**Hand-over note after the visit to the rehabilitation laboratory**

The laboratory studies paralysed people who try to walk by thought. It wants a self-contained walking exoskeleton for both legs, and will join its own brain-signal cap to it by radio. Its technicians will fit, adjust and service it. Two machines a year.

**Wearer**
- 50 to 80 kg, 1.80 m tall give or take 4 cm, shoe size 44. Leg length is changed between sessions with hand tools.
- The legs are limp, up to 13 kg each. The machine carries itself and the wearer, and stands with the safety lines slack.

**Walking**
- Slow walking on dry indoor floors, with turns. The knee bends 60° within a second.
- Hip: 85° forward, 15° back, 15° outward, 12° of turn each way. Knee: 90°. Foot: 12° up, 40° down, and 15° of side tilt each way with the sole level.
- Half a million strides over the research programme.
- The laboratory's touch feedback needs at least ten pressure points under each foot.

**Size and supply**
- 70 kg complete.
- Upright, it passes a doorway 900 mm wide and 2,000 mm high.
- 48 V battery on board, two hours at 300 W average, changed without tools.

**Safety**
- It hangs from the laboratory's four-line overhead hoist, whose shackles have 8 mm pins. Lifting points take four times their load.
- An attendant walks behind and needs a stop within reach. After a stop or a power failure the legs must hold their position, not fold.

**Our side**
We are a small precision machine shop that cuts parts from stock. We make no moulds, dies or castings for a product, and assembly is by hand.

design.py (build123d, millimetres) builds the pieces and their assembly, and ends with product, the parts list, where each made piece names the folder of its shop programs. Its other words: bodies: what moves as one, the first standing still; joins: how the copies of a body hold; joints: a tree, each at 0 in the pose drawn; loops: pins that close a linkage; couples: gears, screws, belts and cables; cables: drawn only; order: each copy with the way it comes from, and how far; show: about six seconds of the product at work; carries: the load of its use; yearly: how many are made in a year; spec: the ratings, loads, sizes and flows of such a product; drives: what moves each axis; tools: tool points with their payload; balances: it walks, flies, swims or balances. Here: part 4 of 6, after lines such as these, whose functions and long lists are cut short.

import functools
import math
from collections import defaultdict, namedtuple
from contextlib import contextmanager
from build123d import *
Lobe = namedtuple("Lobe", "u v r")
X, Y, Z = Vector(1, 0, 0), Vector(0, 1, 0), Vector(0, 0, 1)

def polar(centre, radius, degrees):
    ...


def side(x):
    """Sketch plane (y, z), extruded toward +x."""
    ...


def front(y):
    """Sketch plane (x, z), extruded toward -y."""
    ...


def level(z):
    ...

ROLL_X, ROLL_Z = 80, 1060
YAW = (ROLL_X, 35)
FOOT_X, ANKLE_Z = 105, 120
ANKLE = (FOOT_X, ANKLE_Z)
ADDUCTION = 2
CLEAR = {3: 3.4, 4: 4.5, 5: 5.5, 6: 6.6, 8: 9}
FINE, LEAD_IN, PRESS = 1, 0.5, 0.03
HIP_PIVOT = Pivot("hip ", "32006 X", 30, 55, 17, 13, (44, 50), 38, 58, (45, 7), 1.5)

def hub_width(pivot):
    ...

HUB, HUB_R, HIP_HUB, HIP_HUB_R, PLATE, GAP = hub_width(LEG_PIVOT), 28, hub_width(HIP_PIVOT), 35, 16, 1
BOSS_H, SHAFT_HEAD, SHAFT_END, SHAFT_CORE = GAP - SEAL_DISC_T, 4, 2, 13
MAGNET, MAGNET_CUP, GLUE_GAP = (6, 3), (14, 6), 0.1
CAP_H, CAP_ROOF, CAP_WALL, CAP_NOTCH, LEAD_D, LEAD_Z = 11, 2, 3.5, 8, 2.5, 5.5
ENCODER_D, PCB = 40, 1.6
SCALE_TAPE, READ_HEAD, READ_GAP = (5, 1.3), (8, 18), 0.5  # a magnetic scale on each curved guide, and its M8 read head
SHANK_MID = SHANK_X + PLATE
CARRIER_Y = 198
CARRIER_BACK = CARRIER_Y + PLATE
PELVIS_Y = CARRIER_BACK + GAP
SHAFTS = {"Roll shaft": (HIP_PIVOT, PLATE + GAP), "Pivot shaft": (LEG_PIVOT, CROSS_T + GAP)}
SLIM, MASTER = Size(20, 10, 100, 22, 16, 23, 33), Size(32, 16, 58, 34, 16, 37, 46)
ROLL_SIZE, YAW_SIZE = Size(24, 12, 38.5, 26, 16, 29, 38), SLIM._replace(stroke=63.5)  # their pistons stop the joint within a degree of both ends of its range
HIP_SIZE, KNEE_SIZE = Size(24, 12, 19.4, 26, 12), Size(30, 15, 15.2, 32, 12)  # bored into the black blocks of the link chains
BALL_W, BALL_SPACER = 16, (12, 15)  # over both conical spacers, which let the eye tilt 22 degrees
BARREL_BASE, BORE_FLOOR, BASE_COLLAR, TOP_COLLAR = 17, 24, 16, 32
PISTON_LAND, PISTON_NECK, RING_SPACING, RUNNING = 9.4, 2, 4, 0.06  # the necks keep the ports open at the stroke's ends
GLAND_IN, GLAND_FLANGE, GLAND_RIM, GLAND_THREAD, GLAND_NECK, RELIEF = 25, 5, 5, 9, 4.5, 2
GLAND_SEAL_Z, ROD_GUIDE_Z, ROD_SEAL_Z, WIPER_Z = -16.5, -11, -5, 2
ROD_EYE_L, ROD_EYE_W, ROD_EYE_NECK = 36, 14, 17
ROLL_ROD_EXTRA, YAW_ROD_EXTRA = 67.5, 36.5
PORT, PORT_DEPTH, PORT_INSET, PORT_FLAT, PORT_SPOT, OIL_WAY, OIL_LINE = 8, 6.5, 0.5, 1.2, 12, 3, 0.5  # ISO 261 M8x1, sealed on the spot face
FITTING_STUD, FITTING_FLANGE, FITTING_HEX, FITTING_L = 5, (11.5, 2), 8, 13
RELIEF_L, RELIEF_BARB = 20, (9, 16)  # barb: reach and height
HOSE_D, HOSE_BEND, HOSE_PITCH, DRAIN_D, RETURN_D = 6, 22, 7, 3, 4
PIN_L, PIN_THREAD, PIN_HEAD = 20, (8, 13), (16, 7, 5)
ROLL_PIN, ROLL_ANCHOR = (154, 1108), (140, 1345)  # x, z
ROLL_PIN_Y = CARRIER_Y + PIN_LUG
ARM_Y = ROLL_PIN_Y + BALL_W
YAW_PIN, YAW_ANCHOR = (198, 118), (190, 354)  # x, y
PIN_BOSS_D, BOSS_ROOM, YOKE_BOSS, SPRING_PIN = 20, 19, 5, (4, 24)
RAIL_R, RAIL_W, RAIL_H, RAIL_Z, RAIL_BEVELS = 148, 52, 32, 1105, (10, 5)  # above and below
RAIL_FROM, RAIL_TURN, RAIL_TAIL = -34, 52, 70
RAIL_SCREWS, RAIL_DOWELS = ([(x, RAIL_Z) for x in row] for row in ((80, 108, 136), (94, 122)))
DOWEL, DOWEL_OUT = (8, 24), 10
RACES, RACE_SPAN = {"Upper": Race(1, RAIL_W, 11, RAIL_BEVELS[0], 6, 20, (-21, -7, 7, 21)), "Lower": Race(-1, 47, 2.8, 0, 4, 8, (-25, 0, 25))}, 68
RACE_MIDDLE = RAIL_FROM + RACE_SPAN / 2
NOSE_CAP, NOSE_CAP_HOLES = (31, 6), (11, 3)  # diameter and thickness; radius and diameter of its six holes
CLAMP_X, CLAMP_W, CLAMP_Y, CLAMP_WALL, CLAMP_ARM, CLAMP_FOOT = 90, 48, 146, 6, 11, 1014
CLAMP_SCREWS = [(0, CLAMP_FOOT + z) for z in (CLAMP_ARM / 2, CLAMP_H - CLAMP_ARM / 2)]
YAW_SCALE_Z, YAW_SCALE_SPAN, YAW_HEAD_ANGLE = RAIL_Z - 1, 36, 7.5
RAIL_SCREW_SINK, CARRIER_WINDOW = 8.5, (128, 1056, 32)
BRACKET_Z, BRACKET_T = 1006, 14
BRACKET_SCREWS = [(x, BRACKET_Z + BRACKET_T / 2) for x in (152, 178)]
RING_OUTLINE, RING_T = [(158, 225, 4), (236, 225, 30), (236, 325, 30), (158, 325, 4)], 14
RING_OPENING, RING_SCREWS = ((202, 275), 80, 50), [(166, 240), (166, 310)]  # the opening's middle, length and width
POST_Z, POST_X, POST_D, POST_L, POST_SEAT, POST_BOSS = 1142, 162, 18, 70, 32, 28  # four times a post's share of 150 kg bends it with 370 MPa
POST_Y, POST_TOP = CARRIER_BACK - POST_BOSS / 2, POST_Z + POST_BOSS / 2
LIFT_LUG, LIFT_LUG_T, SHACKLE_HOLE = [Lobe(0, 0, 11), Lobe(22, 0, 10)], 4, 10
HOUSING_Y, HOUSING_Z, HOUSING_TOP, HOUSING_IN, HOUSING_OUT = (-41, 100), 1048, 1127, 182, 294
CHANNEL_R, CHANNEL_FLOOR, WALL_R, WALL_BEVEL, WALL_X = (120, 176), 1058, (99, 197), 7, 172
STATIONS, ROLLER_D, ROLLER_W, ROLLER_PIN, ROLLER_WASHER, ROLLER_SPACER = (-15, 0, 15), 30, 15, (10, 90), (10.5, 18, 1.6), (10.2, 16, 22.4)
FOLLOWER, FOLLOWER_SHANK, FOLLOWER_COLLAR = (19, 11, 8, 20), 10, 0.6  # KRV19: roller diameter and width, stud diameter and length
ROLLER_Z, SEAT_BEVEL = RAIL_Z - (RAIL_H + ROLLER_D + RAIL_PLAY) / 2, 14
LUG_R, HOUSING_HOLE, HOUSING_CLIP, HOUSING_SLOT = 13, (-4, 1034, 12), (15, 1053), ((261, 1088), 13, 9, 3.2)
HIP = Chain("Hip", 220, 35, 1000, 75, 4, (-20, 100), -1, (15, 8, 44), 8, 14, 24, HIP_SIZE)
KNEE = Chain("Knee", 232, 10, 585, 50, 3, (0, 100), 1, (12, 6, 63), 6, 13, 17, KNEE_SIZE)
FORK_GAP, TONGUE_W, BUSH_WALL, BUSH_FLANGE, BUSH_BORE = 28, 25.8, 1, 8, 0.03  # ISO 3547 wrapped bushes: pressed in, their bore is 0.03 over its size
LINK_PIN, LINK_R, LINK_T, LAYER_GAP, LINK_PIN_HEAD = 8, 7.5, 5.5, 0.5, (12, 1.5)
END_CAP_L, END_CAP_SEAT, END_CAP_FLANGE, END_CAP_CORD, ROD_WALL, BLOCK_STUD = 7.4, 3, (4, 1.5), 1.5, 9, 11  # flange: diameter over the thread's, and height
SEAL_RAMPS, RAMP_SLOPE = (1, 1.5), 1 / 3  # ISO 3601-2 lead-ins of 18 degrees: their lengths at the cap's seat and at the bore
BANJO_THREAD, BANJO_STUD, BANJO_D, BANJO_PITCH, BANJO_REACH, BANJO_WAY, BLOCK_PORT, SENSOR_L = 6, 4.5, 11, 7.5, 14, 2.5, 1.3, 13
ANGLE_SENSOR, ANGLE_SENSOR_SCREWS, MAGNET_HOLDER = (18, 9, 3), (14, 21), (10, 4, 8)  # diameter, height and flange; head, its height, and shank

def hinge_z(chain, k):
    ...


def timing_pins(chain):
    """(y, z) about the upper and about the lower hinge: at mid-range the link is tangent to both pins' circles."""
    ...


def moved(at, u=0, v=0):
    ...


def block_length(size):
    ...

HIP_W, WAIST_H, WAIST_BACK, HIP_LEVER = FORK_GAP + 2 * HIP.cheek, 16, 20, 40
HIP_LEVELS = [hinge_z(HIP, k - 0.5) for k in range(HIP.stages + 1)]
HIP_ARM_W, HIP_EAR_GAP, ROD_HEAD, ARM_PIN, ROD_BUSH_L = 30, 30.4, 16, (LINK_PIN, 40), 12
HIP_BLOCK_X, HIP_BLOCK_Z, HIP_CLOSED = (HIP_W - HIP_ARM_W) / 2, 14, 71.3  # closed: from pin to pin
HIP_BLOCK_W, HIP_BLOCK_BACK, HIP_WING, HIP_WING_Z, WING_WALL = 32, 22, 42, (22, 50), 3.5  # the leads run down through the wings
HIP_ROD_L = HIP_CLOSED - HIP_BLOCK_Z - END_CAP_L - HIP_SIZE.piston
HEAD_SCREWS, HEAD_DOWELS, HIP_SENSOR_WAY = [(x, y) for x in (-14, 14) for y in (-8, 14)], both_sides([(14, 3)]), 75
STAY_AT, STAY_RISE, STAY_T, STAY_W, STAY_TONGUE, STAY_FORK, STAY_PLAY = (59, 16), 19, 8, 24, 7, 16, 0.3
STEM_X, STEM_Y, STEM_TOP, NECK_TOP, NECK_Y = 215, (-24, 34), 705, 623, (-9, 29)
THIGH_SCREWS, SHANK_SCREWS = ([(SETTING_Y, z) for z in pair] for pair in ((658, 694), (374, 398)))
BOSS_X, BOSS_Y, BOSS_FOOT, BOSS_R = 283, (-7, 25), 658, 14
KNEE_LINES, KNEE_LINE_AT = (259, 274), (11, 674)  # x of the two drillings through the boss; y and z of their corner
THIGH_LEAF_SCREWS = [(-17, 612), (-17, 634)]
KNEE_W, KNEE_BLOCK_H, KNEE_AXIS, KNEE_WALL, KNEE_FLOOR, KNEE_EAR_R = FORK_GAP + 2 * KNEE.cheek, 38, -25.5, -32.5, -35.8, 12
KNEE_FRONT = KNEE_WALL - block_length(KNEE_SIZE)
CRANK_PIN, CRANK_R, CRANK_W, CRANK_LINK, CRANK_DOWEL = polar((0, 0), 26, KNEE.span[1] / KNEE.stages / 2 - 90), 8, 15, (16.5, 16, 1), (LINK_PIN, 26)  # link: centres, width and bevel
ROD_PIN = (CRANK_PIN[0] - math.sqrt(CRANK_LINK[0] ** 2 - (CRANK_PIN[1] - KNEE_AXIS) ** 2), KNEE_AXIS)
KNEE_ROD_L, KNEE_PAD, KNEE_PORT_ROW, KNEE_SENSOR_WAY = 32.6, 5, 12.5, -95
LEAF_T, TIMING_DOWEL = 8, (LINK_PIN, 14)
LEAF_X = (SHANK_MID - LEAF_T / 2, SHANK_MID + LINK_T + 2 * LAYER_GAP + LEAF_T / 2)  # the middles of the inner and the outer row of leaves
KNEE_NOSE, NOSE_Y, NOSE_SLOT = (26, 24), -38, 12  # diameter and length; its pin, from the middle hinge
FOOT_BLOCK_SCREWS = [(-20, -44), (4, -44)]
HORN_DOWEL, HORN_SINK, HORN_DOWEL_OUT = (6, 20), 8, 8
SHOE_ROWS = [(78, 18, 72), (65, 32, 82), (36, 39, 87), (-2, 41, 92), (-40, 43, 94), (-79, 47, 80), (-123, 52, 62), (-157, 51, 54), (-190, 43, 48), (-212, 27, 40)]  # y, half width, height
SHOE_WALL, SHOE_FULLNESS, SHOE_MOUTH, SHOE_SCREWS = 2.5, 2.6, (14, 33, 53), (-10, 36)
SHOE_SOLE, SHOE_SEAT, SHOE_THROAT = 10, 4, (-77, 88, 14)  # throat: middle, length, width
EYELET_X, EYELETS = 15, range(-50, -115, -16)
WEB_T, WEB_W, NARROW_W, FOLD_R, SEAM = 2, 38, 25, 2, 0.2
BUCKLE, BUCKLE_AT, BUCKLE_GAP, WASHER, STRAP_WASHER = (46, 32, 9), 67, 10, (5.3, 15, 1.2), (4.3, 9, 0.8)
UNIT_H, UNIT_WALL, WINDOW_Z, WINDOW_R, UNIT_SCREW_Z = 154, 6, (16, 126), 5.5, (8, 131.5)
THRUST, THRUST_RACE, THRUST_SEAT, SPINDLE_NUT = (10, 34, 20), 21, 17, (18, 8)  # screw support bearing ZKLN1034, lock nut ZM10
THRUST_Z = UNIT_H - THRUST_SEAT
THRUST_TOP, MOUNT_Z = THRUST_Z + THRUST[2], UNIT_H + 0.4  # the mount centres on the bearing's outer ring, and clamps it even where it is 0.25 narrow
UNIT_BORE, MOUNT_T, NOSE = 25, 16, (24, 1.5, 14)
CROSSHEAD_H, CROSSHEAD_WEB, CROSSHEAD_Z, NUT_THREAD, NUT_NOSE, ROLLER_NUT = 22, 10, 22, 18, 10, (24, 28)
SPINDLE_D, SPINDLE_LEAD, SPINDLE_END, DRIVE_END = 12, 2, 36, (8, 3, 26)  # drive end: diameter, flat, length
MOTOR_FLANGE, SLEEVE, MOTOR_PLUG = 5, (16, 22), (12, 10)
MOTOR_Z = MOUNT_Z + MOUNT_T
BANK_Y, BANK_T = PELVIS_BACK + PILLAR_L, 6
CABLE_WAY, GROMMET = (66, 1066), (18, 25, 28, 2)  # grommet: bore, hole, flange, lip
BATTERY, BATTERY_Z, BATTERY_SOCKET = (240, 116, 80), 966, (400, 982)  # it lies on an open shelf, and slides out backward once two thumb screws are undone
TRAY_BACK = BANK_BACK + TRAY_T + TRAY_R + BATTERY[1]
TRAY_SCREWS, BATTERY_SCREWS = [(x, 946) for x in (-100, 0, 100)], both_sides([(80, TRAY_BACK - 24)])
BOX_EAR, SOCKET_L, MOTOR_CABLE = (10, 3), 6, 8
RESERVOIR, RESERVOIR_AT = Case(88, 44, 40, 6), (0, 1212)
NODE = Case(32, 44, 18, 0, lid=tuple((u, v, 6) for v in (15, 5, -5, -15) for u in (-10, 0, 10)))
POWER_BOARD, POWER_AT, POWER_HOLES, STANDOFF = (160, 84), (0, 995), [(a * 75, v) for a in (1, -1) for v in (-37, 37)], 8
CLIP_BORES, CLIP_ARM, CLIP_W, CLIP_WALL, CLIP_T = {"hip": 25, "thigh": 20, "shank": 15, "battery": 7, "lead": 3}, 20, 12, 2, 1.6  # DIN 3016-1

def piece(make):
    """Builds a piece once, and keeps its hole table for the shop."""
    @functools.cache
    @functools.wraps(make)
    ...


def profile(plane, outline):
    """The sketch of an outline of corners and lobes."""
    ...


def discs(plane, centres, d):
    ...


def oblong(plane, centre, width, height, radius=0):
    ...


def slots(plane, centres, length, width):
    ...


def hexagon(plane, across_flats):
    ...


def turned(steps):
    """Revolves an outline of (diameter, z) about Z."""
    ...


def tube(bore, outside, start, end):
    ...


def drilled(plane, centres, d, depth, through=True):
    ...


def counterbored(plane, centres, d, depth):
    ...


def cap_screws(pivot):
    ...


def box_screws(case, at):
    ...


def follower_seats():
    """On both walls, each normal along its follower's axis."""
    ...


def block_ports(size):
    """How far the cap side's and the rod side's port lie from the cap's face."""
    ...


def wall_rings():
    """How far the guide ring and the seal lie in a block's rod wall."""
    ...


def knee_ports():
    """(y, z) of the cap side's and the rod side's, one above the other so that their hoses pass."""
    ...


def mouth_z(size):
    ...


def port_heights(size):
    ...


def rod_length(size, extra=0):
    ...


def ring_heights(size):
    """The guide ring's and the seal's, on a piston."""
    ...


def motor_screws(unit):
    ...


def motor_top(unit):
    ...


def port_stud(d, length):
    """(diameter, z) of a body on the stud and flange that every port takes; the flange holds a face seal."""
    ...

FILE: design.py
def banjo_outlets(eyes):
    return [(k + 0.5) * BANJO_PITCH for k in range(eyes)]


@piece
def make_banjo(eyes):
    """A hollow bolt through two sealed hose eyes, or through one with a pressure sensor for its head. The eyes point along +x. Drawn as one piece"""
    top, outlets = eyes * BANJO_PITCH, [(0, z) for z in banjo_outlets(eyes)]
    with BuildPart() as banjo:
        tube(0, BANJO_THREAD, -BANJO_STUD, top)
        for k in range(eyes):
            tube(0, BANJO_D, k * (BANJO_PITCH + 0.2), (k + 1) * BANJO_PITCH)
        extrude(discs(side(0), outlets, HOSE_D + 0.8), BANJO_REACH)
        extrude(hexagon(level(top), FITTING_HEX), 3.5)
        if eyes == 1:
            tube(0, FITTING_HEX - 1, top, top + SENSOR_L)
        drilled(level(-BANJO_STUD), [(0, 0)], BANJO_WAY + 0.5, BANJO_STUD + top - 2, through=False)
        drilled(side(BANJO_REACH), outlets, BANJO_WAY, -BANJO_REACH)
    return banjo.part


@piece
def make_angle_sensor():
    """Its flange points along +x; its lead leaves the top."""
    (d, height, flange), (head, room, _) = ANGLE_SENSOR, MAGNET_HOLDER
    with BuildPart() as sensor:
        extrude(profile(Plane.XY, [Lobe(0, 0, d / 2), Lobe(ANGLE_SENSOR_SCREWS[1], 0, 3.5)]), flange)
        tube(0, d, 0, height)
        counterbored(Plane.XY, [(0, 0)], d - 2.5, 0.5)
        counterbored(Plane.XY, [(0, 0)], head + 1, room + 0.5)
        drilled(Plane.XY, [(u, 0) for u in ANGLE_SENSOR_SCREWS], CLEAR[3], flange)
    return sensor.part


@piece
def make_magnet_holder(chain):
    (head, height, length), shank = MAGNET_HOLDER, chain.pin[1] - GLUE_GAP
    with BuildPart() as holder:
        turned([(0, -length), (shank, -length), (shank, 0), (head, 0), (head, height), (0, height)])
    return holder.part


@piece
def make_cam_follower():
    d, width, thread, length = FOLLOWER
    top = FOLLOWER_COLLAR + width
    with BuildPart() as follower:
        turned([(0, -length), (thread, -length), (thread, 0), (d - 4, 0), (d - 4, FOLLOWER_COLLAR), (d, FOLLOWER_COLLAR), (d, top), (0, top)])
        extrude(hexagon(level(top), 4), -3, mode=Mode.SUBTRACT)
    return follower.part


@piece
def make_pin(d, length, bore=0):
    with BuildPart() as pin:
        turned([(bore, 0), (0.8 * d, 0), (d, 0.1 * d), (d, length - 0.1 * d), (0.8 * d, length), (bore, length)])
    return pin.part


@piece
def make_relief_valve():
    """The drain's barb, along +x, swivels on the body."""
    reach, height = RELIEF_BARB
    with BuildPart() as valve:
        turned(port_stud(FITTING_FLANGE[0] - 2, RELIEF_L))
        extrude(hexagon(level(FITTING_FLANGE[1]), 12), height - 6)
        tube(0, 12, height - 3, height + 3)
        extrude(discs(side(0), [(0, height)], DRAIN_D), reach)
    return valve.part


@piece
def make_reservoir():
    width, height, depth = RESERVOIR[:3]
    with BuildPart() as tank:
        extrude(oblong(Plane.XY, (0, 0), 24, height + 2 * BOX_EAR[0], 3), BOX_EAR[1])
        extrude(oblong(Plane.XY, (0, 0), width, height, 4), depth)
        extrude(hexagon(level(depth), 14), 6)
        drilled(Plane.XY, box_screws(RESERVOIR, (0, 0)), CLEAR[4], BOX_EAR[1])
    return tank.part


@piece
def make_hose_clip(bore):
    """Its screw at the origin, its loop along y."""
    centre = [(CLIP_ARM, bore / 2 + CLIP_WALL)]
    with BuildPart() as clip:
        extrude(profile(Plane.XY, [Lobe(0, 0, CLIP_W / 2), (CLIP_ARM, -CLIP_W / 2), (CLIP_ARM, CLIP_W / 2)]), CLIP_T)
        extrude(discs(front(0), centre, bore + 2 * CLIP_WALL - 0.2), CLIP_W / 2 + 1, both=True)
        extrude(discs(front(0), centre, bore), CLIP_W, both=True, mode=Mode.SUBTRACT)
        drilled(Plane.XY, [(0, 0)], WASHER[0], CLIP_T)
    return clip.part


@piece
def make_grommet():
    bore, hole, flange, lip = GROMMET
    with BuildPart() as grommet:
        turned([(bore, -lip), (flange, -lip), (flange, 0), (hole, 0), (hole, BANK_T), (flange, BANK_T), (flange, BANK_T + lip), (bore, BANK_T + lip)])
    return grommet.part


@piece
def make_gear_motor(unit):
    (gears, length), can, top = unit.gearhead, unit.motor[0], motor_top(unit) - MOTOR_Z
    head = MOTOR_FLANGE + length
    with BuildPart() as motor:
        extrude(oblong(Plane.XY, (0, 0), unit.width, unit.depth, 4), MOTOR_FLANGE)
        turned([(0, -2), (UNIT_BORE - 0.04, -2), (UNIT_BORE - 0.04, 1), (gears - 3, 1), (gears - 3, MOTOR_FLANGE + 3), (gears, MOTOR_FLANGE + 3), (gears, head - 7),
                (can, head - 7), (can, head - 2), (gears, head - 2), (gears, head), (can, head), (can, top - 2), (can - 4, top),
                (MOTOR_PLUG[0], top), (MOTOR_PLUG[0], top + MOTOR_PLUG[1]), (0, top + MOTOR_PLUG[1])])
        drilled(Plane.XY, motor_screws(unit), CLEAR[4], MOTOR_FLANGE)
        counterbored(level(-2), [(0, 0)], SLEEVE[0] + RUNNING, SLEEVE[1] - 2)
        with Locations((0, 0, 8)):
            Cylinder(SLEEVE[0] / 2 + 3.05, 4.1, mode=Mode.SUBTRACT)
    return motor.part


def drive_end(plane, play=0.0):
    """The roller screw's end with its flat."""
    d, flat, _ = DRIVE_END
    with BuildSketch(plane) as sketch:
        Circle(d / 2 + play)
        with Locations((flat + play + d / 2, 0)):
            Rectangle(d, d, mode=Mode.SUBTRACT)
    return sketch.sketch


@piece
def make_motor_output():
    with BuildPart() as sleeve:
        extrude(discs(level(-4.1), [(0, 0)], SLEEVE[0]), SLEEVE[1])
        with Locations((0, 0, 8)):
            Cylinder(SLEEVE[0] / 2 + 3, 4)
        extrude(drive_end(level(-4.1), 0.02), 16, mode=Mode.SUBTRACT)
    return sleeve.part


@piece
def make_roller_screw():
    seat, top = THRUST_Z, THRUST_TOP + SPINDLE_NUT[1] + LEAD_IN
    with BuildPart() as spindle:
        turned([(0, SPINDLE_END), (SPINDLE_D, SPINDLE_END), (SPINDLE_D, seat - 4), (15, seat - 4), (15, seat), (THRUST[0], seat), (THRUST[0], top), (0, top)])
        extrude(drive_end(level(UNIT_H)), DRIVE_END[2])
    return spindle.part


@piece
def make_roller_nut():
    (d, length), bore = ROLLER_NUT, SPINDLE_D + RUNNING
    with BuildPart() as nut:
        turned([(bore, -NUT_NOSE), (NUT_THREAD, -NUT_NOSE), (NUT_THREAD, 0), (d, 0), (d, length), (bore, length)])
    return nut.part


def sockets(case):
    """By face: each socket's foot, the way that it points, and its diameter."""
    return {"lid": [(Vector(u, v, case.depth), Z, d) for u, v, d in case.lid],
            "foot": [(Vector(u, -case.height / 2, w), -Y, d) for u, w, d in case.foot], "top": [(Vector(u, case.height / 2, w), Y, d) for u, w, d in case.top],
            "flanks": [(Vector(s * case.width / 2, v, w), X * s, d) for s in (1, -1) for v, w, d in case.flanks]}


@piece
def make_case(size):
    """An electronics case on a base with two ears, with a keyed round socket for each cable; the large ones have fins."""
    width, height, depth = size[:3]
    with BuildPart() as case:
        extrude(oblong(Plane.XY, (0, 0), width, height + 2 * BOX_EAR[0], 3), BOX_EAR[1])
        extrude(oblong(Plane.XY, (0, 0), width, height), depth)
        if size != NODE:
            with BuildSketch(level(depth)):
                with Locations((0, -height / 3 if size.lid else 0)), GridLocations(12, 0, int(width / 12) - 1, 1):
                    Rectangle(6, height)
            extrude(amount=-4, mode=Mode.SUBTRACT)
        for at, way, d in sum(sockets(size).values(), []):
            extrude(discs(Plane(at, z_dir=way), [(0, 0)], d), SOCKET_L)
            counterbored(Plane(at + way * SOCKET_L, z_dir=way), [(0, 0)], d - 2, -0.5)
        drilled(Plane.XY, box_screws(size, (0, 0)), CLEAR[4], BOX_EAR[1])
    return case.part


@piece
def make_battery():
    width, depth, height = BATTERY
    with BuildPart() as pack:
        extrude(oblong(side(-width / 2), (TRAY_BACK - depth / 2, BATTERY_Z + height / 2), depth, height, 6), width)
        counterbored(level(BATTERY_Z), BATTERY_SCREWS, 5, 10)
        for s in (1, -1):
            extrude(slots(side(s * width / 2), [(TRAY_BACK - 18, BATTERY_Z + height / 2)], 60, 18), -s * 10, mode=Mode.SUBTRACT)  # finger grips
        extrude(discs(side(width / 2), [BATTERY_SOCKET], 16), SOCKET_L)
    return pack.part


@piece
def make_stop_button():
    with BuildPart() as button:
        turned([(0, -38), (22, -38), (22, 0), (29, 0), (29, 8), (20, 8), (20, 16), (40, 16), (40, 23), (30, 28), (0, 29)])
    return button.part


@piece
def make_standoff():
    with BuildPart() as post:
        extrude(hexagon(Plane.XY, 5.5), STANDOFF)
        extrude(discs(Plane.XY, [(0, 0)], 3), -5)
        counterbored(level(STANDOFF), [(0, 0)], 3, -6)
    return post.part


@piece
def make_buckle():
    length, width, thick = BUCKLE
    with BuildPart() as buckle:
        extrude(oblong(Plane.XY, (0, 0), length, width, 5), thick)
        chamfer(buckle.edges().group_by(Axis.Z)[-1], 2)
        extrude(discs(Plane.XY, [(0, s * (width / 2 + 5)) for s in (1, -1)], 20), thick, mode=Mode.SUBTRACT)
        extrude(slots(Plane.XY, [(s * (length / 2 - 6), 0) for s in (1, -1)], NARROW_W, 3), thick, mode=Mode.SUBTRACT)
    return buckle.part


def shoe_section(y, half, height, floor):
    power = 2 / SHOE_FULLNESS
    arch = [(half * math.copysign(abs(math.cos(t)) ** power, math.cos(t)), floor + (height - floor) * math.sin(t) ** power) for t in (k * math.pi / 8 for k in range(1, 8))]
    with BuildSketch(front(y)) as sketch:
        with BuildLine():
            Spline((half, floor), *arch, (-half, floor), tangents=((0, 1), (0, -1)))
            Line((-half, floor), (half, floor))
        make_face()
    return sketch.sketch


@piece
def make_shoe():
    ends = {SHOE_ROWS[0][0]: -SHOE_WALL, SHOE_ROWS[-1][0]: SHOE_WALL}
    with BuildPart() as shoe:
        loft([shoe_section(y, half, height, 0) for y, half, height in SHOE_ROWS])
        loft([shoe_section(y + ends.get(y, 0), half - SHOE_WALL, height - SHOE_WALL, SHOE_SOLE) for y, half, height in SHOE_ROWS], mode=Mode.SUBTRACT)
        with BuildSketch(level(40)):
            with Locations((0, SHOE_MOUTH[0])):
                Ellipse(*SHOE_MOUTH[1:])
            with Locations(*[(s * EYELET_X, y) for y in EYELETS for s in (1, -1)]):
                Circle(2.5)
            add(slots(Plane.XY, [(0, SHOE_THROAT[0])], *SHOE_THROAT[1:]))
        extrude(amount=70, mode=Mode.SUBTRACT)
        drilled(Plane.XY, [(0, y) for y in SHOE_SCREWS], CLEAR[5], SHOE_SOLE)
        counterbored(level(SHOE_SEAT), [(0, y) for y in SHOE_SCREWS], WASHER[1] + 1, SHOE_SOLE)
    return shoe.part


# ======== Where each copy goes, in the order of assembly

PLACES, BODIES, MOTORS, SPOTS, STROKES = defaultdict(list), defaultdict(list), defaultdict(list), {}, {}
JOINS, JOINTS, LOOPS, COUPLES, DRIVES, CABLES, SCREWS, _steps = [], [], [], [], [], [], {}, [[]]
SIDES = {"left": 1, "right": -1}
OIL_BAR, YAW_BAR = 140, 80


def point(place, x=0.0, y=0.0, z=0.0):
    return (place * Pos(x, y, z)).position


def way_of(place, local=Z):
    return point(place, *local) - place.position


def listed(v):
    return [round(c, 5) for c in v]


def step(copies, way=None, travel=60, **how):
    _steps[-1].append({"put": copies, **({"from": listed(way), "travel": travel} if way is not None else {}), **how})


def copy_of(name, place, body, **joins):
    PLACES[name].append(place)
    copy = f"{name}-{len(PLACES[name])}"
    BODIES[body].append(copy)
    JOINS.extend([copy, other, kind] for kind, others in joins.items() for other in ([others] if isinstance(others, str) else others))
    return copy


def put(name, place, body, way=None, travel=60, path=None, **joins):
    copy = copy_of(name, place, body, **joins)
    step([copy], way, travel, **({"path": [listed(move) for move in path]} if path else {}))
    return copy


def put_in(name, places, body, travel=20, **joins):
    """Copies that each go in against their own z."""
    copies = [copy_of(name, place, body, **joins) for place in places]
    step(copies, way_of(places[0]), travel)
    return copies


def screws(kind, d, length, places, body, beyond=8, locking="thread lock"):
    name = f"{kind} screw M{d}x{length}, {locking}"
    SCREWS[name] = ({"Cap": "ISO4762", "Button": "ISO7380", "Countersunk": "ISO10642"}[kind], d, length)
    return put_in(name, places, body, length + beyond)


@contextmanager
def aside(name, way, travel=80, **how):
    """What is built on the bench first, and goes in as one."""
    _steps.append([])
    yield
    steps = _steps.pop()
    _steps[-1].append({"group": name, "steps": steps})
    step(["@" + name], way, travel, **how)


class Site:
    """Takes sizes of the upright left leg to their place on one side."""

    def __init__(self, frame, hand=1):
        self.frame, self.hand = frame, hand

    def p(self, x, y, z):
        return point(self.frame, self.hand * x, y, z)

    def d(self, v):
        return self.p(*v) - self.p(0, 0, 0)

    def at(self, origin, z_dir=Z, x_dir=None):
        x_dir = x_dir if x_dir is not None else (Y if abs(z_dir.X) > 0.99 else X if abs(z_dir.Z) > 0.99 else Z)
        return Plane(self.p(*origin), x_dir=self.d(x_dir), z_dir=self.d(z_dir)).location

    def shifted(self, x, y=0, z=0):
        return self.frame * Pos(self.hand * x, y, z)


def rolled(x, z, degrees):
    return Pos(x, 0, z) * Rot(0, degrees, 0) * Pos(-x, 0, -z)


STANCE = Pos(0, 0, -(rolled(ROLL_X, ROLL_Z, ADDUCTION) * rolled(*ANKLE, -ADDUCTION)).position.Z)
TRUNK = {side_name: Site(STANCE, s) for side_name, s in SIDES.items()}
LEG = {side_name: Site(STANCE * rolled(s * ROLL_X, ROLL_Z, s * ADDUCTION), s) for side_name, s in SIDES.items()}
FOOT = {side_name: Site(LEG[side_name].frame * rolled(s * FOOT_X, ANKLE_Z, -s * ADDUCTION), s) for side_name, s in SIDES.items()}


def fit_ports(name, places, body):
    put_in("Hose fitting", places, body, 6)
    SPOTS[name] = [(body, point(place, z=FITTING_L), way_of(place)) for place in places]


def part_of(pivot, name):
    return (pivot.prefix + name).capitalize()


def fill_hub(pivot, place, hub, hub_body, shaft_body):
    """Circlips, cups, cones and grease rings. z = 0 at the hub's face toward the other link."""
    out, seats, cones = way_of(place), (place, place * Pos(0, 0, hub_width(pivot)) * Rot(180, 0, 0)), []
    for seat in seats:
        put(part_of(pivot, "circlip"), seat * Pos(0, 0, pivot.cone), hub_body, -way_of(seat), 22, snap=hub)
        put(part_of(pivot, "bearing cup"), seat, hub_body, -way_of(seat), 20, press=hub)
    for seat in seats:
        if cones:
            put(part_of(pivot, "preload shim"), place * Pos(0, 0, pivot.cone), shaft_body, out, 26)  # ground so that the pair runs without play
        cones.append(put(part_of(pivot, "bearing cone"), seat, shaft_body, -way_of(seat), 20))
        put(part_of(pivot, "grease ring"), seat, shaft_body, -way_of(seat), 10)
    return cones


def close_pivot(name, shaft, place, seats, hub_body, shaft_body):
    (pivot, grip), out = SHAFTS[shaft], way_of(place)
    face = place * Pos(0, 0, hub_width(pivot))
    axle = put(shaft, place, shaft_body, out, hub_width(pivot) + grip + 12, press=seats)
    put(part_of(pivot, "lock nut"), place * Pos(0, 0, -grip - pivot.nut[1]), shaft_body, -out, 12)
    cup = put("Magnet cup", face * Pos(0, 0, SHAFT_HEAD), shaft_body, out, 10, glue=axle)
    put("Encoder magnet", face * Pos(0, 0, SHAFT_HEAD - MAGNET[1]), shaft_body, out, 10, glue=cup)
    with aside(f"{name} encoder", out, 20):
        cap = put(part_of(pivot, "encoder cap"), face, hub_body)
        put("Encoder board", face * Pos(0, 0, CAP_H - CAP_ROOF) * Rot(180, 0, 0), hub_body, -out, 12, glue=cap)
        put("Lead grommet", face * Pos(pivot.seat / 2 - LEAD_IN, 0, 0), hub_body, -out, 12, glue=cap)
    screws("Button", 3, 16, [face * Pos(u, v, CAP_H) for u, v in cap_screws(pivot)], hub_body)
    SPOTS[f"{name} encoder"] = [(hub_body, point(face, r, 0, LEAD_Z), way_of(place, X)) for r in (ENCODER_D / 2 - 2, pivot.seat / 2 + 16)]


def fit_read_head(name, place, body, holder):
    put_in("Read head", [place], body, 44, glue=holder)  # set to its gap, and held by thread lock
    SPOTS[f"{name} head"] = (body, point(place, z=READ_HEAD[1]), way_of(place))


def fit_seal(name, d, place, body, way, travel):
    """The O-ring first. A piston's ring is then stretched over its land, and a rod's is folded in with its step toward the oil."""
    for part in (f"{name} energiser", name):
        put(f"{part} {d}", place, body, way, travel)


def fit_piston(kind, size, place, body, rod):
    up, (guide, seal) = way_of(place), ring_heights(size)
    put(f"{kind} piston", place, body, -up, 20, glue=rod)  # anaerobic adhesive locks and seals the thread
    fit_seal("Bore seal", size.bore, place * Pos(0, 0, seal), body, -up, 14)
    put(f"Piston guide ring {size.bore}", place * Pos(0, 0, guide), body, -up, 14)


def build_cylinder(name, kind, size, place, out, fixed, moving, rod, barrel):
    """Gland over the rod, piston on to it, barrel over both. out: how far the piston stands off the floor."""
    up, piston, gland = way_of(place), place * Pos(0, 0, BORE_FLOOR + out), place * Pos(0, 0, mouth_z(size))
    put(f"{kind} gland", gland, fixed)
    fit_seal("Rod seal", size.rod, gland * Pos(0, 0, ROD_SEAL_Z), fixed, -up, 24)
    put(f"Rod guide ring {size.rod}", gland * Pos(0, 0, ROD_GUIDE_Z), fixed, -up, 18)
    if size != MASTER:
        put(f"Rod wiper {size.rod}", gland * Pos(0, 0, WIPER_Z), fixed, up, 10)
    put(f"Gland seal {size.bore}", gland * Pos(0, 0, GLAND_SEAL_Z), fixed, -up, 10)
    rod = put(rod, piston * Pos(0, 0, size.piston), moving, up, 160)
    fit_piston(kind, size, piston, moving, rod)
    barrel = put(barrel, place, fixed, -up, mouth_z(size))
    fit_ports(name, [place * Pos(0, size.collar / 2 - PORT_FLAT, z) * Rot(-90, 0, 0) for z in port_heights(size)], fixed)
    face, port = point(piston, 0, size.bore / 2 - PISTON_NECK + 0.5, 2.5), point(place, 0, size.bore / 2 + 0.5, port_heights(size)[0] + 0.4)
    turn = [(fixed, port - way_of(place, Y) * PISTON_NECK + up * 2, -up)] * (out > 4)
    SPOTS[f"{name} oil"] = [(moving, face, -up if turn else port - face), *turn, (fixed, port, way_of(place, Y))]
    return barrel, rod

def joint_cylinder(name, size, base, tip, ports, way_in, barrel, rod, extra=0):
    """base, tip: (body, place of the face that the ball is screwed to, z out of it)."""
    fixed, moving = f"{name} barrel", f"{name} rod"
    a, b = (point(seat, z=BALL_W / 2) for _, seat in (base, tip))
    up, pin, foot = (b - a).normalized(), way_of(tip[1]), (BARREL_BASE - ROD_EYE_L) * (size == SLIM)
    pin, length = (pin - up * pin.dot(up)).normalized(), (b - a).length + foot
    place = Plane(a - up * foot, x_dir=pin * math.copysign(1, up.cross(pin).dot(ports)), z_dir=up).location
    out = length - (BORE_FLOOR + size.piston + rod_length(size, extra) + ROD_EYE_L)
    with aside(f"{name} cylinder", way_in, 90):
        base_eye, rod = build_cylinder(name, "Wide" if size == ROLL_SIZE else "Slim", size, place, out, fixed, moving, rod, barrel)
        rod_eye = put("Rod eye", place * Pos(0, 0, length), moving, up, 20, glue=rod)
        if foot:
            base_eye = put("Rod eye", place * Pos(0, 0, foot) * Rot(180, 0, 0), fixed, -up, 20, glue=base_eye)
        for eye, body, z, (link, seat) in ((base_eye, fixed, foot, base), (rod_eye, moving, length, tip)):
            step([copy_of("Eye race", place * Pos(0, 0, z) * Rot(0, 90, 0), body, press=eye), copy_of("Eye ball", seat * Pos(0, 0, BALL_W / 2), link)], way_of(place, X), 20)
    for body, seat in (base, tip):
        put_in("Cylinder pin", [seat * Pos(0, 0, BALL_W)], body, PIN_L + PIN_THREAD[1] + 4)
    JOINTS.append({"name": f"{name} eye", "type": "ball", "on": base[0], "moves": fixed, "at": listed(a), "axis": listed(pin)})
    JOINTS.append({"name": f"{name} stroke", "type": "slide", "on": fixed, "moves": moving, "at": listed(point(place, z=mouth_z(size))), "axis": listed(up), "range": [-out, size.stroke - out]})
    LOOPS.append({"type": "ball", "between": [moving, tip[0]], "at": listed(b), "axis": listed(pin)})
    STROKES[name] = (f"{name} stroke", size, out, 1)
    SPOTS[f"{name} chambers"] = [point(place, 0, 0.45 * size.bore, z) for z in (BORE_FLOOR + 1.5, mouth_z(size) - GLAND_IN - 1.5)]


def round_corners(body, corners):
    """The stops of the oil's way through drillings that meet."""
    stops = []
    for before, corner, after in zip(corners, corners[1:], corners[2:]):
        coming, going = (corner - before).normalized(), (after - corner).normalized()
        stops += [(body, corner - coming * 3 * OIL_LINE, coming), (body, corner + going * 3 * OIL_LINE, going)]
    return stops


def fill_block(line, chain, k, mouth, out, ports, fixed, moving):
    """Seals, rod and piston go into a chain's block, the rod from the side away from the cap. mouth: z = 0 on the cap's face, pointing in. ports: the banjos' places."""
    size, up, eyes, name = chain.size, way_of(mouth), 2 if k + 1 < chain.stages else 1, f"{line} {k + 1}"
    piston, wall = mouth * Pos(0, 0, END_CAP_L + out), mouth * Pos(0, 0, block_length(size) - ROD_WALL)
    guide, seal = (wall * Pos(0, 0, z) for z in wall_rings())
    put(f"Rod guide ring {size.rod}", guide, fixed, -up, 70)
    fit_seal("Rod seal", size.rod, seal, fixed, up, 70)
    with aside(f"{name} rod", up, 70):
        rod = put(f"{chain.name} rod", piston * Pos(0, 0, size.piston), moving)
        if chain == HIP:
            put_in("Rod bush", [piston * Plane((-ROD_BUSH_L / 2, 0, size.piston + HIP_ROD_L), Y, X).location], moving, press=rod)
    with aside(f"{name} piston", -up, 60):
        fit_piston(chain.name, size, piston, moving, rod)
    with aside(f"{name} cap", -up, 36):
        put(f"{chain.name} end cap", mouth, fixed)
        put(f"End cap seal {size.bore}", mouth * Pos(0, 0, (SEAL_RAMPS[0] + END_CAP_SEAT) / 2), fixed, up, 10)
    put_in("Double banjo" if eyes == 2 else "Sensor banjo", ports, fixed, 6)
    JOINTS.append({"name": f"{line} stroke {k + 1}", "type": "slide", "on": fixed, "moves": moving, "at": listed(wall.position), "axis": listed(up), "range": [-out, size.stroke - out]})
    SPOTS[name] = [[(fixed, point(port, BANJO_REACH, 0, z), way_of(port, X)) for z in banjo_outlets(eyes)] for port in ports]
    SPOTS[f"{line} sensors"] = [(fixed, point(port, z=BANJO_PITCH + SENSOR_L), way_of(port)) for port in ports]
    if k == 0:
        STROKES[line], inside = (f"{line} stroke 1", size, out, chain.stages), []
        for port in ports:
            arm = port.position - mouth.position
            along, across = arm.dot(way_of(port)), arm.dot(way_of(port).cross(up))
            inside.append(point(port, z=math.sqrt((size.bore / 2 - PISTON_NECK / 2) ** 2 - across ** 2) - along))
        face, outlet = inside[0] + up * (out - 0.3), banjo_outlets(eyes)[-1]
        SPOTS[f"{line} chambers"] = inside
        SPOTS[f"{line} oil"] = [(moving, face, -up), *round_corners(fixed, [face, inside[0], point(ports[0], z=outlet), point(ports[0], BANJO_REACH, 0, outlet)])]


def hinge(name, on, moves, at, about):
    JOINTS.append({"name": name, "type": "hinge", "on": on, "moves": moves, "at": listed(at), "axis": listed(about)})


def pinned(body, other, at, about):
    LOOPS.append({"between": [body, other], "at": listed(at), "axis": listed(about)})


def fit_fork_bushes(leg, chain, k, body, fork):
    """From inside the fork: their flanges take the tongue's thrust."""
    for s in (1, -1):
        put(f"{chain.name} hinge bush", leg.at((chain.x + s * (FORK_GAP / 2 + chain.cheek), chain.y, hinge_z(chain, k)), -X * s), body,
            path=[leg.d(-X) * s * (chain.cheek + 2), leg.d(Z) * chain.way * 40], press=fork)


def fit_timing_link(hand, chain, k, x, bodies, way):
    """Over segment k, from the one above it to the one below."""
    leg, body = LEG[hand], f"{hand} {chain.name.lower()} timing link {k}"
    pins = [Vector(x, *moved(pin, chain.y, hinge_z(chain, n))) for pin, n in zip(timing_pins(chain), (k - 1, k))]
    with aside(body, leg.d(way), LINK_T + 2):
        link = put(f"{chain.name} timing link", leg.at(pins[0], X, pins[1] - pins[0]), body)
        put_in("Link bush", [leg.at(pin, X) for pin in pins], body, 8, press=link)
    hinge(body, bodies[k - 1], body, leg.p(*(pins[0] + X * LINK_T / 2)), leg.d(X))
    pinned(body, bodies[k + 1], leg.p(*(pins[1] + X * LINK_T / 2)), leg.d(X))
    return pins


def fit_angle_sensor(hand, chain, way, pin, fixed, turning):
    place = LEG[hand].at((chain.x + FORK_GAP / 2 + chain.cheek, chain.y, chain.top), X, Y.rotate(Axis.X, way))
    put_in(f"{chain.name} sensor magnet", [place], turning, 10, glue=pin)
    put_in("Angle sensor", [place], fixed, 8)
    screws("Button", 3, 8, [place * Pos(u, 0, ANGLE_SENSOR[2]) for u in ANGLE_SENSOR_SCREWS], fixed)
    SPOTS[f"{hand} {chain.name.lower()} angle"] = (fixed, point(place, z=ANGLE_SENSOR[1]), way_of(place))


# A cylinder's lever changes with the angle. With the motor at its rating: hip roll 216 N m adducted to 131 abducted, hip yaw 180 to 123, hip pitch 150 extended to 112
# fully bent, knee 140 to 146 throughout; the peak is 1.3 times that (small units 1.25). One round figure for each joint is listed
def axis(name, on, moves, at, about, span, rated, peak, speed, line=None, **more):
    JOINTS.insert(len(DRIVES), {"name": name, "type": "hinge", "on": on, "moves": moves, "at": listed(at), "axis": listed(about), "range": span})
    DRIVES.append({"joint": name, "by": MOTORS[line or name], "rated": rated, "peak": peak, "speed": speed, "brake": True, **more})


def build_hip(hand, frame):
    trunk, leg, title = TRUNK[hand], LEG[hand], hand.title()
    arm, carriage = f"{hand} hip arm", f"{hand} hip housing"
    pivot = trunk.at((ROLL_X, PELVIS_Y, ROLL_Z), Y, X)
    cones = fill_hub(HIP_PIVOT, pivot, frame, "pelvis", arm)
    carrier = put(f"{title} hip carrier", leg.frame, arm, -Y)
    close_pivot(f"{hand} hip roll", "Roll shaft", pivot, cones, "pelvis", arm)
    with aside(f"{hand} yaw arm", Y):
        put(f"{title} yaw arm", leg.frame, arm)
        put("Ring bracket", leg.at((0, 0, BRACKET_Z - RING_T / 2), Z * leg.hand), arm, leg.d(-Z))
        screws("Cap", 5, 25, [leg.at((*screw, BRACKET_Z - RING_T), -Z) for screw in RING_SCREWS], arm)
    screws("Cap", 6, 30, [leg.at((x, CARRIER_Y, z), -Y) for x, z in BRACKET_SCREWS], arm)
    put_in("Rail dowel", [leg.at((x, CARRIER_Y - DOWEL_OUT, z), Y) for x, z in RAIL_DOWELS], arm, 30, press=carrier)
    with aside(f"{hand} hip rail", -Y, 60):
        rail = put(f"{title} hip rail", leg.frame, arm)
        put("Yaw scale", leg.at((*YAW, YAW_SCALE_Z), Z, X.rotate(Axis.Z, YAW_HEAD_ANGLE)), arm, leg.d(X), 20, glue=rail)
        for which, race in RACES.items():
            up, face = Z * race.way, RAIL_Z + race.way * RAIL_H / 2
            put_in(f"{which} rail race", [leg.at((*YAW, face - race.way * race.thickness), up, X.rotate(Axis.Z, RACE_MIDDLE))], arm)
            screws("Countersunk", race.screw, race.screw_length, [leg.at((*polar(YAW, RAIL_R, RACE_MIDDLE + a), face), up) for a in race.angles], arm)
    screws("Cap", 8, 25, [leg.at((x, CARRIER_BACK - RAIL_SCREW_SINK, z), Y) for x, z in RAIL_SCREWS], arm)
    put("Clamp block", leg.shifted(CLAMP_X), arm, -Y)
    screws("Cap", 6, 65, [leg.at((CLAMP_X + x, CLAMP_Y, z), -Y) for x, z in CLAMP_SCREWS], arm)
    joint_cylinder(f"{hand} hip roll", ROLL_SIZE, ("pelvis", trunk.at((ROLL_ANCHOR[0], ARM_Y, ROLL_ANCHOR[1]), -Y)),
                   (arm, leg.at((ROLL_PIN[0], ROLL_PIN_Y, ROLL_PIN[1]), Y)), leg.d(-X), leg.d(X), "Roll barrel", "Roll rod", ROLL_ROD_EXTRA)
    axis(f"{hand} hip roll", "pelvis", arm, point(pivot, z=HIP_HUB / 2), -Y * leg.hand, [ADDUCTION - 10, ADDUCTION + 20], 160, 210, 45)
    post = leg.at((POST_X, POST_Y, POST_Z), X, Z)
    posts = put_in("Lifting post", [post], arm, POST_SEAT + 4, press=carrier)
    put("Spring pin", leg.at((POST_X - POST_SEAT / 2, POST_Y - SPRING_PIN[1] / 2, POST_Z), Y), arm, -Y, POST_BOSS, press=[carrier, *posts])
    put_in("Lifting lug", [post * Pos(0, 0, POST_L)], arm)
    screws("Cap", 8, 16, [post * Pos(0, 0, POST_L + LIFT_LUG_T)], arm)

    def station(radius, angle, z):
        return leg.at((*polar(YAW, radius, angle), z), X.rotate(Axis.Z, angle), Z)

    with aside(f"{hand} hip housing", leg.d(-Z), 70, turn={"at": listed(leg.p(*YAW, RAIL_Z)), "axis": listed(leg.d(-Z) * leg.hand), "angle": 60}):  # run on over the rail's nose
        housing = put(f"{title} hip housing", leg.frame, carriage)
        with aside(f"{hand} chain head", leg.d(-Z), 14):
            head = put(f"{title} chain head", leg.shifted(HIP.x, HIP.y, HIP_LEVELS[0]), carriage)
            fit_fork_bushes(leg, HIP, 0, carriage, head)
            put_in("Head dowel", [leg.at((*moved(dowel, HIP.x, HIP.y), HOUSING_Z - HORN_DOWEL[1] / 2 - 1)) for dowel in HEAD_DOWELS], carriage, press=head)
        screws("Cap", 6, 20, [leg.at((*moved(screw, HIP.x, HIP.y), CHANNEL_FLOOR)) for screw in HEAD_SCREWS], carriage)
        for angle in STATIONS[::2]:
            radius, washer, roller = CHANNEL_R[0] + 0.1, ("Roller washer", ROLLER_WASHER[2]), ("Rail roller", ROLLER_W)
            for name, width in (washer, roller, ("Roller spacer", ROLLER_SPACER[2]), roller, washer):
                put(name, station(radius, angle, ROLLER_Z), carriage, leg.d(Z), 90)  # a roller's tyre and inner ring as one piece
                radius += width
            pin = station(WALL_R[0] + 1, angle, ROLLER_Z)
            put("Roller pin", pin, carriage, -way_of(pin), ROLLER_PIN[1] + 3, press=housing)
        for seat in follower_seats():
            put_in("Cam follower", [leg.at(seat.origin, seat.z_dir, seat.x_dir)], carriage, 24)
    ahead, middle = -Y.rotate(Axis.Z, RAIL_FROM), Vector(*polar(YAW, RAIL_R, RAIL_FROM), RAIL_Z)
    put_in("Rail cap", [leg.at(middle, ahead)], arm)
    screws("Button", 6, 20, [leg.at(middle + ahead * NOSE_CAP[1], ahead)], arm)
    fit_read_head(f"{hand} hip yaw", station(RAIL_R + RAIL_W / 2 + SCALE_TAPE[1] + READ_GAP, YAW_HEAD_ANGLE, YAW_SCALE_Z), carriage, housing)
    fit_clip("lead", leg.at((HOUSING_OUT, *HOUSING_CLIP), X, Y), carriage)
    joint_cylinder(f"{hand} hip yaw", YAW_SIZE, (arm, leg.at((*YAW_ANCHOR, HOUSING_Z - BALL_W))), (carriage, leg.at((*YAW_PIN, HOUSING_Z), -Z)),
                   leg.d(X), leg.d(X), "Yaw barrel", "Yaw rod", YAW_ROD_EXTRA)
    axis(f"{hand} hip yaw", arm, carriage, leg.p(*YAW, RAIL_Z), leg.d(Z) * leg.hand, [-15, 15], 110, 150, 30)
    return head


def chain_axis(line, chain, k, bodies, leg, rated, peak, speed):
    """rated, peak, speed: the whole joint's; each cylinder gives that torque at its own hinge. The axis is listed at the first hinge, which has only its share of
    the joint's range and speed, and on which the timing links bring all the cylinders, and all the hinges' loads, together. The power is the same."""
    at, about = leg.p(chain.x, chain.y, hinge_z(chain, k)), leg.d(X) * chain.way * leg.hand
    if k:
        hinge(f"{line} hinge {k + 1}", bodies[k], bodies[k + 1], at, about)
    else:
        axis(line, *bodies[:2], at, about, [angle / chain.stages for angle in chain.span], rated * chain.stages, peak * chain.stages, speed / chain.stages)


def build_hip_chain(hand, head):
    leg, title, line = LEG[hand], hand.title(), f"{hand} hip pitch"
    bodies, links = [f"{hand} hip housing", *[f"{hand} hip link {k}" for k in range(1, HIP.stages)], f"{hand} thigh"], [head]
    for k, (body, z) in enumerate(zip(bodies[1:], HIP_LEVELS[1:])):
        with aside(f"{hand} hip segment {k + 1}", leg.d(-Z - Y / 4).normalized(), 50):
            if body == bodies[-1]:
                links.append(put(f"{title} thigh bracket", leg.frame, body))
                for name, (y, z), way in (("inlets", (BOSS_Y[1], KNEE_LINE_AT[1]), Y), ("outlets", (KNEE_LINE_AT[0], BOSS_FOOT), -Z)):
                    fit_ports(f"{hand} knee {name}", [leg.at((x, y, z), way) for x in KNEE_LINES], body)
            else:
                links.append(put(f"{title} hip link", leg.shifted(HIP.x, HIP.y, z), body))
                fit_fork_bushes(leg, HIP, k + 1, body, links[-1])
        pins = put_in("Hip hinge pin", [leg.at((HIP.x + HIP_W / 2, HIP.y, hinge_z(HIP, k)), X)], body, HIP_W + 1, press=links[-1])
        if k == 0:
            fit_angle_sensor(hand, HIP, HIP_SENSOR_WAY, pins, *bodies[:2])
        chain_axis(line, HIP, k, bodies, leg, 135, 175, 80)

    arms = [Vector(HIP.x + HIP_BLOCK_X, HIP.y + HIP_LEVER, z) for z in HIP_LEVELS]
    for k, (upper, lower) in enumerate(zip(arms, arms[1:])):
        fixed, moving, mouth = f"{hand} hip block {k + 1}", f"{hand} hip rod {k + 1}", lower + Z * HIP_BLOCK_Z
        with aside(fixed, Y, 50):
            block = put(f"{title} hip block", leg.shifted(*lower), fixed)
            for s in (1, -1):
                put_in("Link bush", [leg.at(lower + X * s * HIP_EAR_GAP / 2, X * s)], fixed, 8, press=block)
            ports = [leg.at(mouth + Y * HIP_BLOCK_BACK + Z * z, Y, X) for z in block_ports(HIP_SIZE)]
            fill_block(line, HIP, k, leg.at(mouth), HIP.pitch - HIP_CLOSED, ports, fixed, moving)
        hinge(fixed, bodies[k + 1], fixed, leg.p(*lower), leg.d(X))
        pinned(moving, bodies[k], leg.p(*upper), leg.d(X))
    for arm, body, link in zip(arms, bodies, links):
        put_in("Arm pin", [leg.at(arm + X * ARM_PIN[1] / 2, -X)], body, 2 * ARM_PIN[1], press=link)

    face = HIP.x - HIP_W / 2
    for k in range(1, HIP.stages):
        for pin, n in zip(fit_timing_link(hand, HIP, k, face - LAYER_GAP - LINK_T, bodies, -X), (k - 1, k + 1)):
            put_in("Timing pin", [leg.at((face, pin.Y, pin.Z), -X)], bodies[n], 16, press=links[n])

    tips = [Vector(*moved(STAY_AT, HIP.x, HIP.y), z) for z in HIP_LEVELS]  # the stays fold outward between the shelves, and keep the chain from twisting
    for k, (upper, lower) in enumerate(zip(tips, tips[1:])):
        knuckle, above, below = (upper + lower) / 2 + X * STAY_RISE, f"{hand} upper stay {k + 1}", f"{hand} lower stay {k + 1}"
        place = lambda a, b: leg.at(a, (b - a).cross(Y).normalized(), b - a)
        fork = put("Upper stay", place(upper, knuckle), above, leg.d(X), 40)
        with aside(below, leg.d(X), 40):
            eye = put("Lower stay", place(knuckle, lower), below)
            pair = [copy_of("Stay race", leg.at(knuckle, Y), below, press=eye), copy_of("Stay ball", leg.at(knuckle, Y), above)]
            step(pair, Y, 14)
        put_in("Spring pin", [leg.at(knuckle - Y * SPRING_PIN[1] / 2, Y)], above, STAY_W + 2, press=[fork, pair[1]])
        hinge(above, bodies[k], above, leg.p(*upper), Y)
        hinge(below, bodies[k + 1], below, leg.p(*lower), Y)
        LOOPS.append({"type": "ball", "between": [above, below], "at": listed(leg.p(*knuckle)), "axis": listed(Y)})
    for tip, body, link in zip(tips, bodies, links):
        put_in("Spring pin", [leg.at(tip - Y * SPRING_PIN[1] / 2, Y)], body, STAY_W + 2, press=link)


def build_knee(hand):
    leg, title, line = LEG[hand], hand.title(), f"{hand} knee"
    bodies = [f"{hand} thigh", *[f"{hand} knee block {k}" for k in range(1, KNEE.stages)], f"{hand} shank"]
    hinges, (upper, lower) = [Vector(KNEE.x, KNEE.y, hinge_z(KNEE, k)) for k in range(KNEE.stages)], timing_pins(KNEE)

    def leaf(name, k, pin, **joins):
        """Segment k's, with the dowel that a timing link turns on."""
        x, s, (_, y, z) = LEAF_X[k % 2], 1 - k % 2 * 2, hinges[max(k - 1, 0)]
        with aside(f"{hand} knee leaf {k}", None, path=[listed(leg.d(-X) * s * (14 if s > 0 else 1)), listed(Y * 60)]):
            copy = put(name, leg.shifted(x, y, z), bodies[k], **joins)
            put_in("Timing dowel", [leg.at((x - s * LEAF_T / 2, *moved(pin, y, z)), X * s)], bodies[k], press=copy)
            if k:
                put_in("Leaf bush", [leg.at((x - LEAF_T / 2, y, z), X)], bodies[k], press=copy)
        return copy

    tongues, leaves = [put(f"{title} thigh link", leg.frame, bodies[0], leg.d(-X), 40)], [leaf("Thigh leaf", 0, upper)]
    screws("Cap", 5, 25, [leg.at((STEM_X, *screw), X) for screw in THIGH_LEAF_SCREWS], bodies[0])
    screws("Cap", 8, 25, [leg.at((SHANK_MID + RAIL_SCREW_SINK, *screw), -X) for screw in THIGH_SCREWS], bodies[0], 40, locking="nylon patch")
    fit_timing_link(hand, KNEE, 1, SHANK_MID + LAYER_GAP, bodies, X)
    leaves.append(leaf("Upper knee leaf", 1, moved(upper, v=-KNEE.pitch)))
    for k, at in enumerate(hinges):
        fixed, moving, crank, wrist = bodies[k + 1], f"{hand} knee rod {k + 1}", at + Vector(0, *CRANK_PIN), at + Vector(0, *ROD_PIN)
        with aside(f"{hand} knee segment {k + 1}", leg.d(-Z), 50):
            block = put(f"{title} {'shank' if fixed == bodies[-1] else 'knee'} block", leg.shifted(*at), fixed)
            fit_fork_bushes(leg, KNEE, k, fixed, block)
            ports = [leg.at(at + Vector(KNEE_W / 2 + KNEE_PAD, *port), X, Y) for port in knee_ports()]
            fill_block(line, KNEE, k, leg.at(at + Vector(0, KNEE_FRONT, KNEE_AXIS), Y, X), ROD_PIN[0] - KNEE_ROD_L - KNEE_SIZE.piston - END_CAP_L - KNEE_FRONT, ports, fixed, moving)
        pins = put_in("Knee hinge pin", [leg.at(at + X * KNEE_W / 2, X)], bodies[k], KNEE.pin[2] + 2, press=[tongues[k], *leaves[k:k + 1]])
        if fixed == bodies[-1]:  # the slide hangs on the last hinge pin, which takes the knee's torque with its screws; they are tightened with the knee straight
            with aside(f"{hand} shank slide", leg.d(-X), 26):
                slide = put(f"{title} shank slide", leg.frame, fixed)
                put_in("Timing dowel", [leg.at((LEAF_X[1] + LEAF_T / 2, *moved(lower, at.Y, at.Z)), -X)], fixed, press=slide)
                put_in("Leaf bush", [leg.at((LEAF_X[1] - LEAF_T / 2, at.Y, at.Z), X)], fixed, press=slide)
            screws("Cap", 8, 30, [leg.at((SHANK_MID, *moved(screw, at.Y, at.Z)), -X) for screw in FOOT_BLOCK_SCREWS], fixed)
        for name, s in (("outer", 1), ("inner", -1)):
            link, face = f"{hand} {name} crank link {k + 1}", X * s * (CRANK_W / 2 + 0.1)
            with aside(link, Y, 40):
                eyes = put("Crank link", leg.at(wrist + face, X * s, crank - wrist), link)
                put_in("Link bush", [leg.at(pin + face, X * s) for pin in (wrist, crank)], link, 8, press=eyes)
            hinge(link, moving, link, leg.p(*(wrist + face + X * s * LINK_T / 2)), leg.d(X))
            pinned(link, bodies[k], leg.p(*(crank + face + X * s * LINK_T / 2)), leg.d(X))
        for pin, body, holder in ((wrist, moving, f"Knee rod-{len(PLACES['Knee rod'])}"), (crank, bodies[k], tongues[k])):
            put_in("Crank pin", [leg.at(pin - X * CRANK_DOWEL[1] / 2, X)], body, KNEE_W, press=holder)
        if k == 0:
            fit_angle_sensor(hand, KNEE, KNEE_SENSOR_WAY, pins, fixed, bodies[k])
        chain_axis(line, KNEE, k, bodies, leg, 140, 182, 72)
        tongues.append(block)
    fit_timing_link(hand, KNEE, 2, SHANK_MID + LAYER_GAP, bodies, -X)
    arm, at = leaf("Lower knee leaf", 2, lower, press=pins), Vector(LEAF_X[0], KNEE.y + NOSE_Y, hinges[1].Z)
    nose = put("Knee nose", leg.at(at, -Y, X), bodies[2], -Y, 20)
    put_in("Spring pin", [leg.at(at + X * SPRING_PIN[1] / 2, -X)], bodies[2], KNEE_NOSE[0], press=[nose, arm])
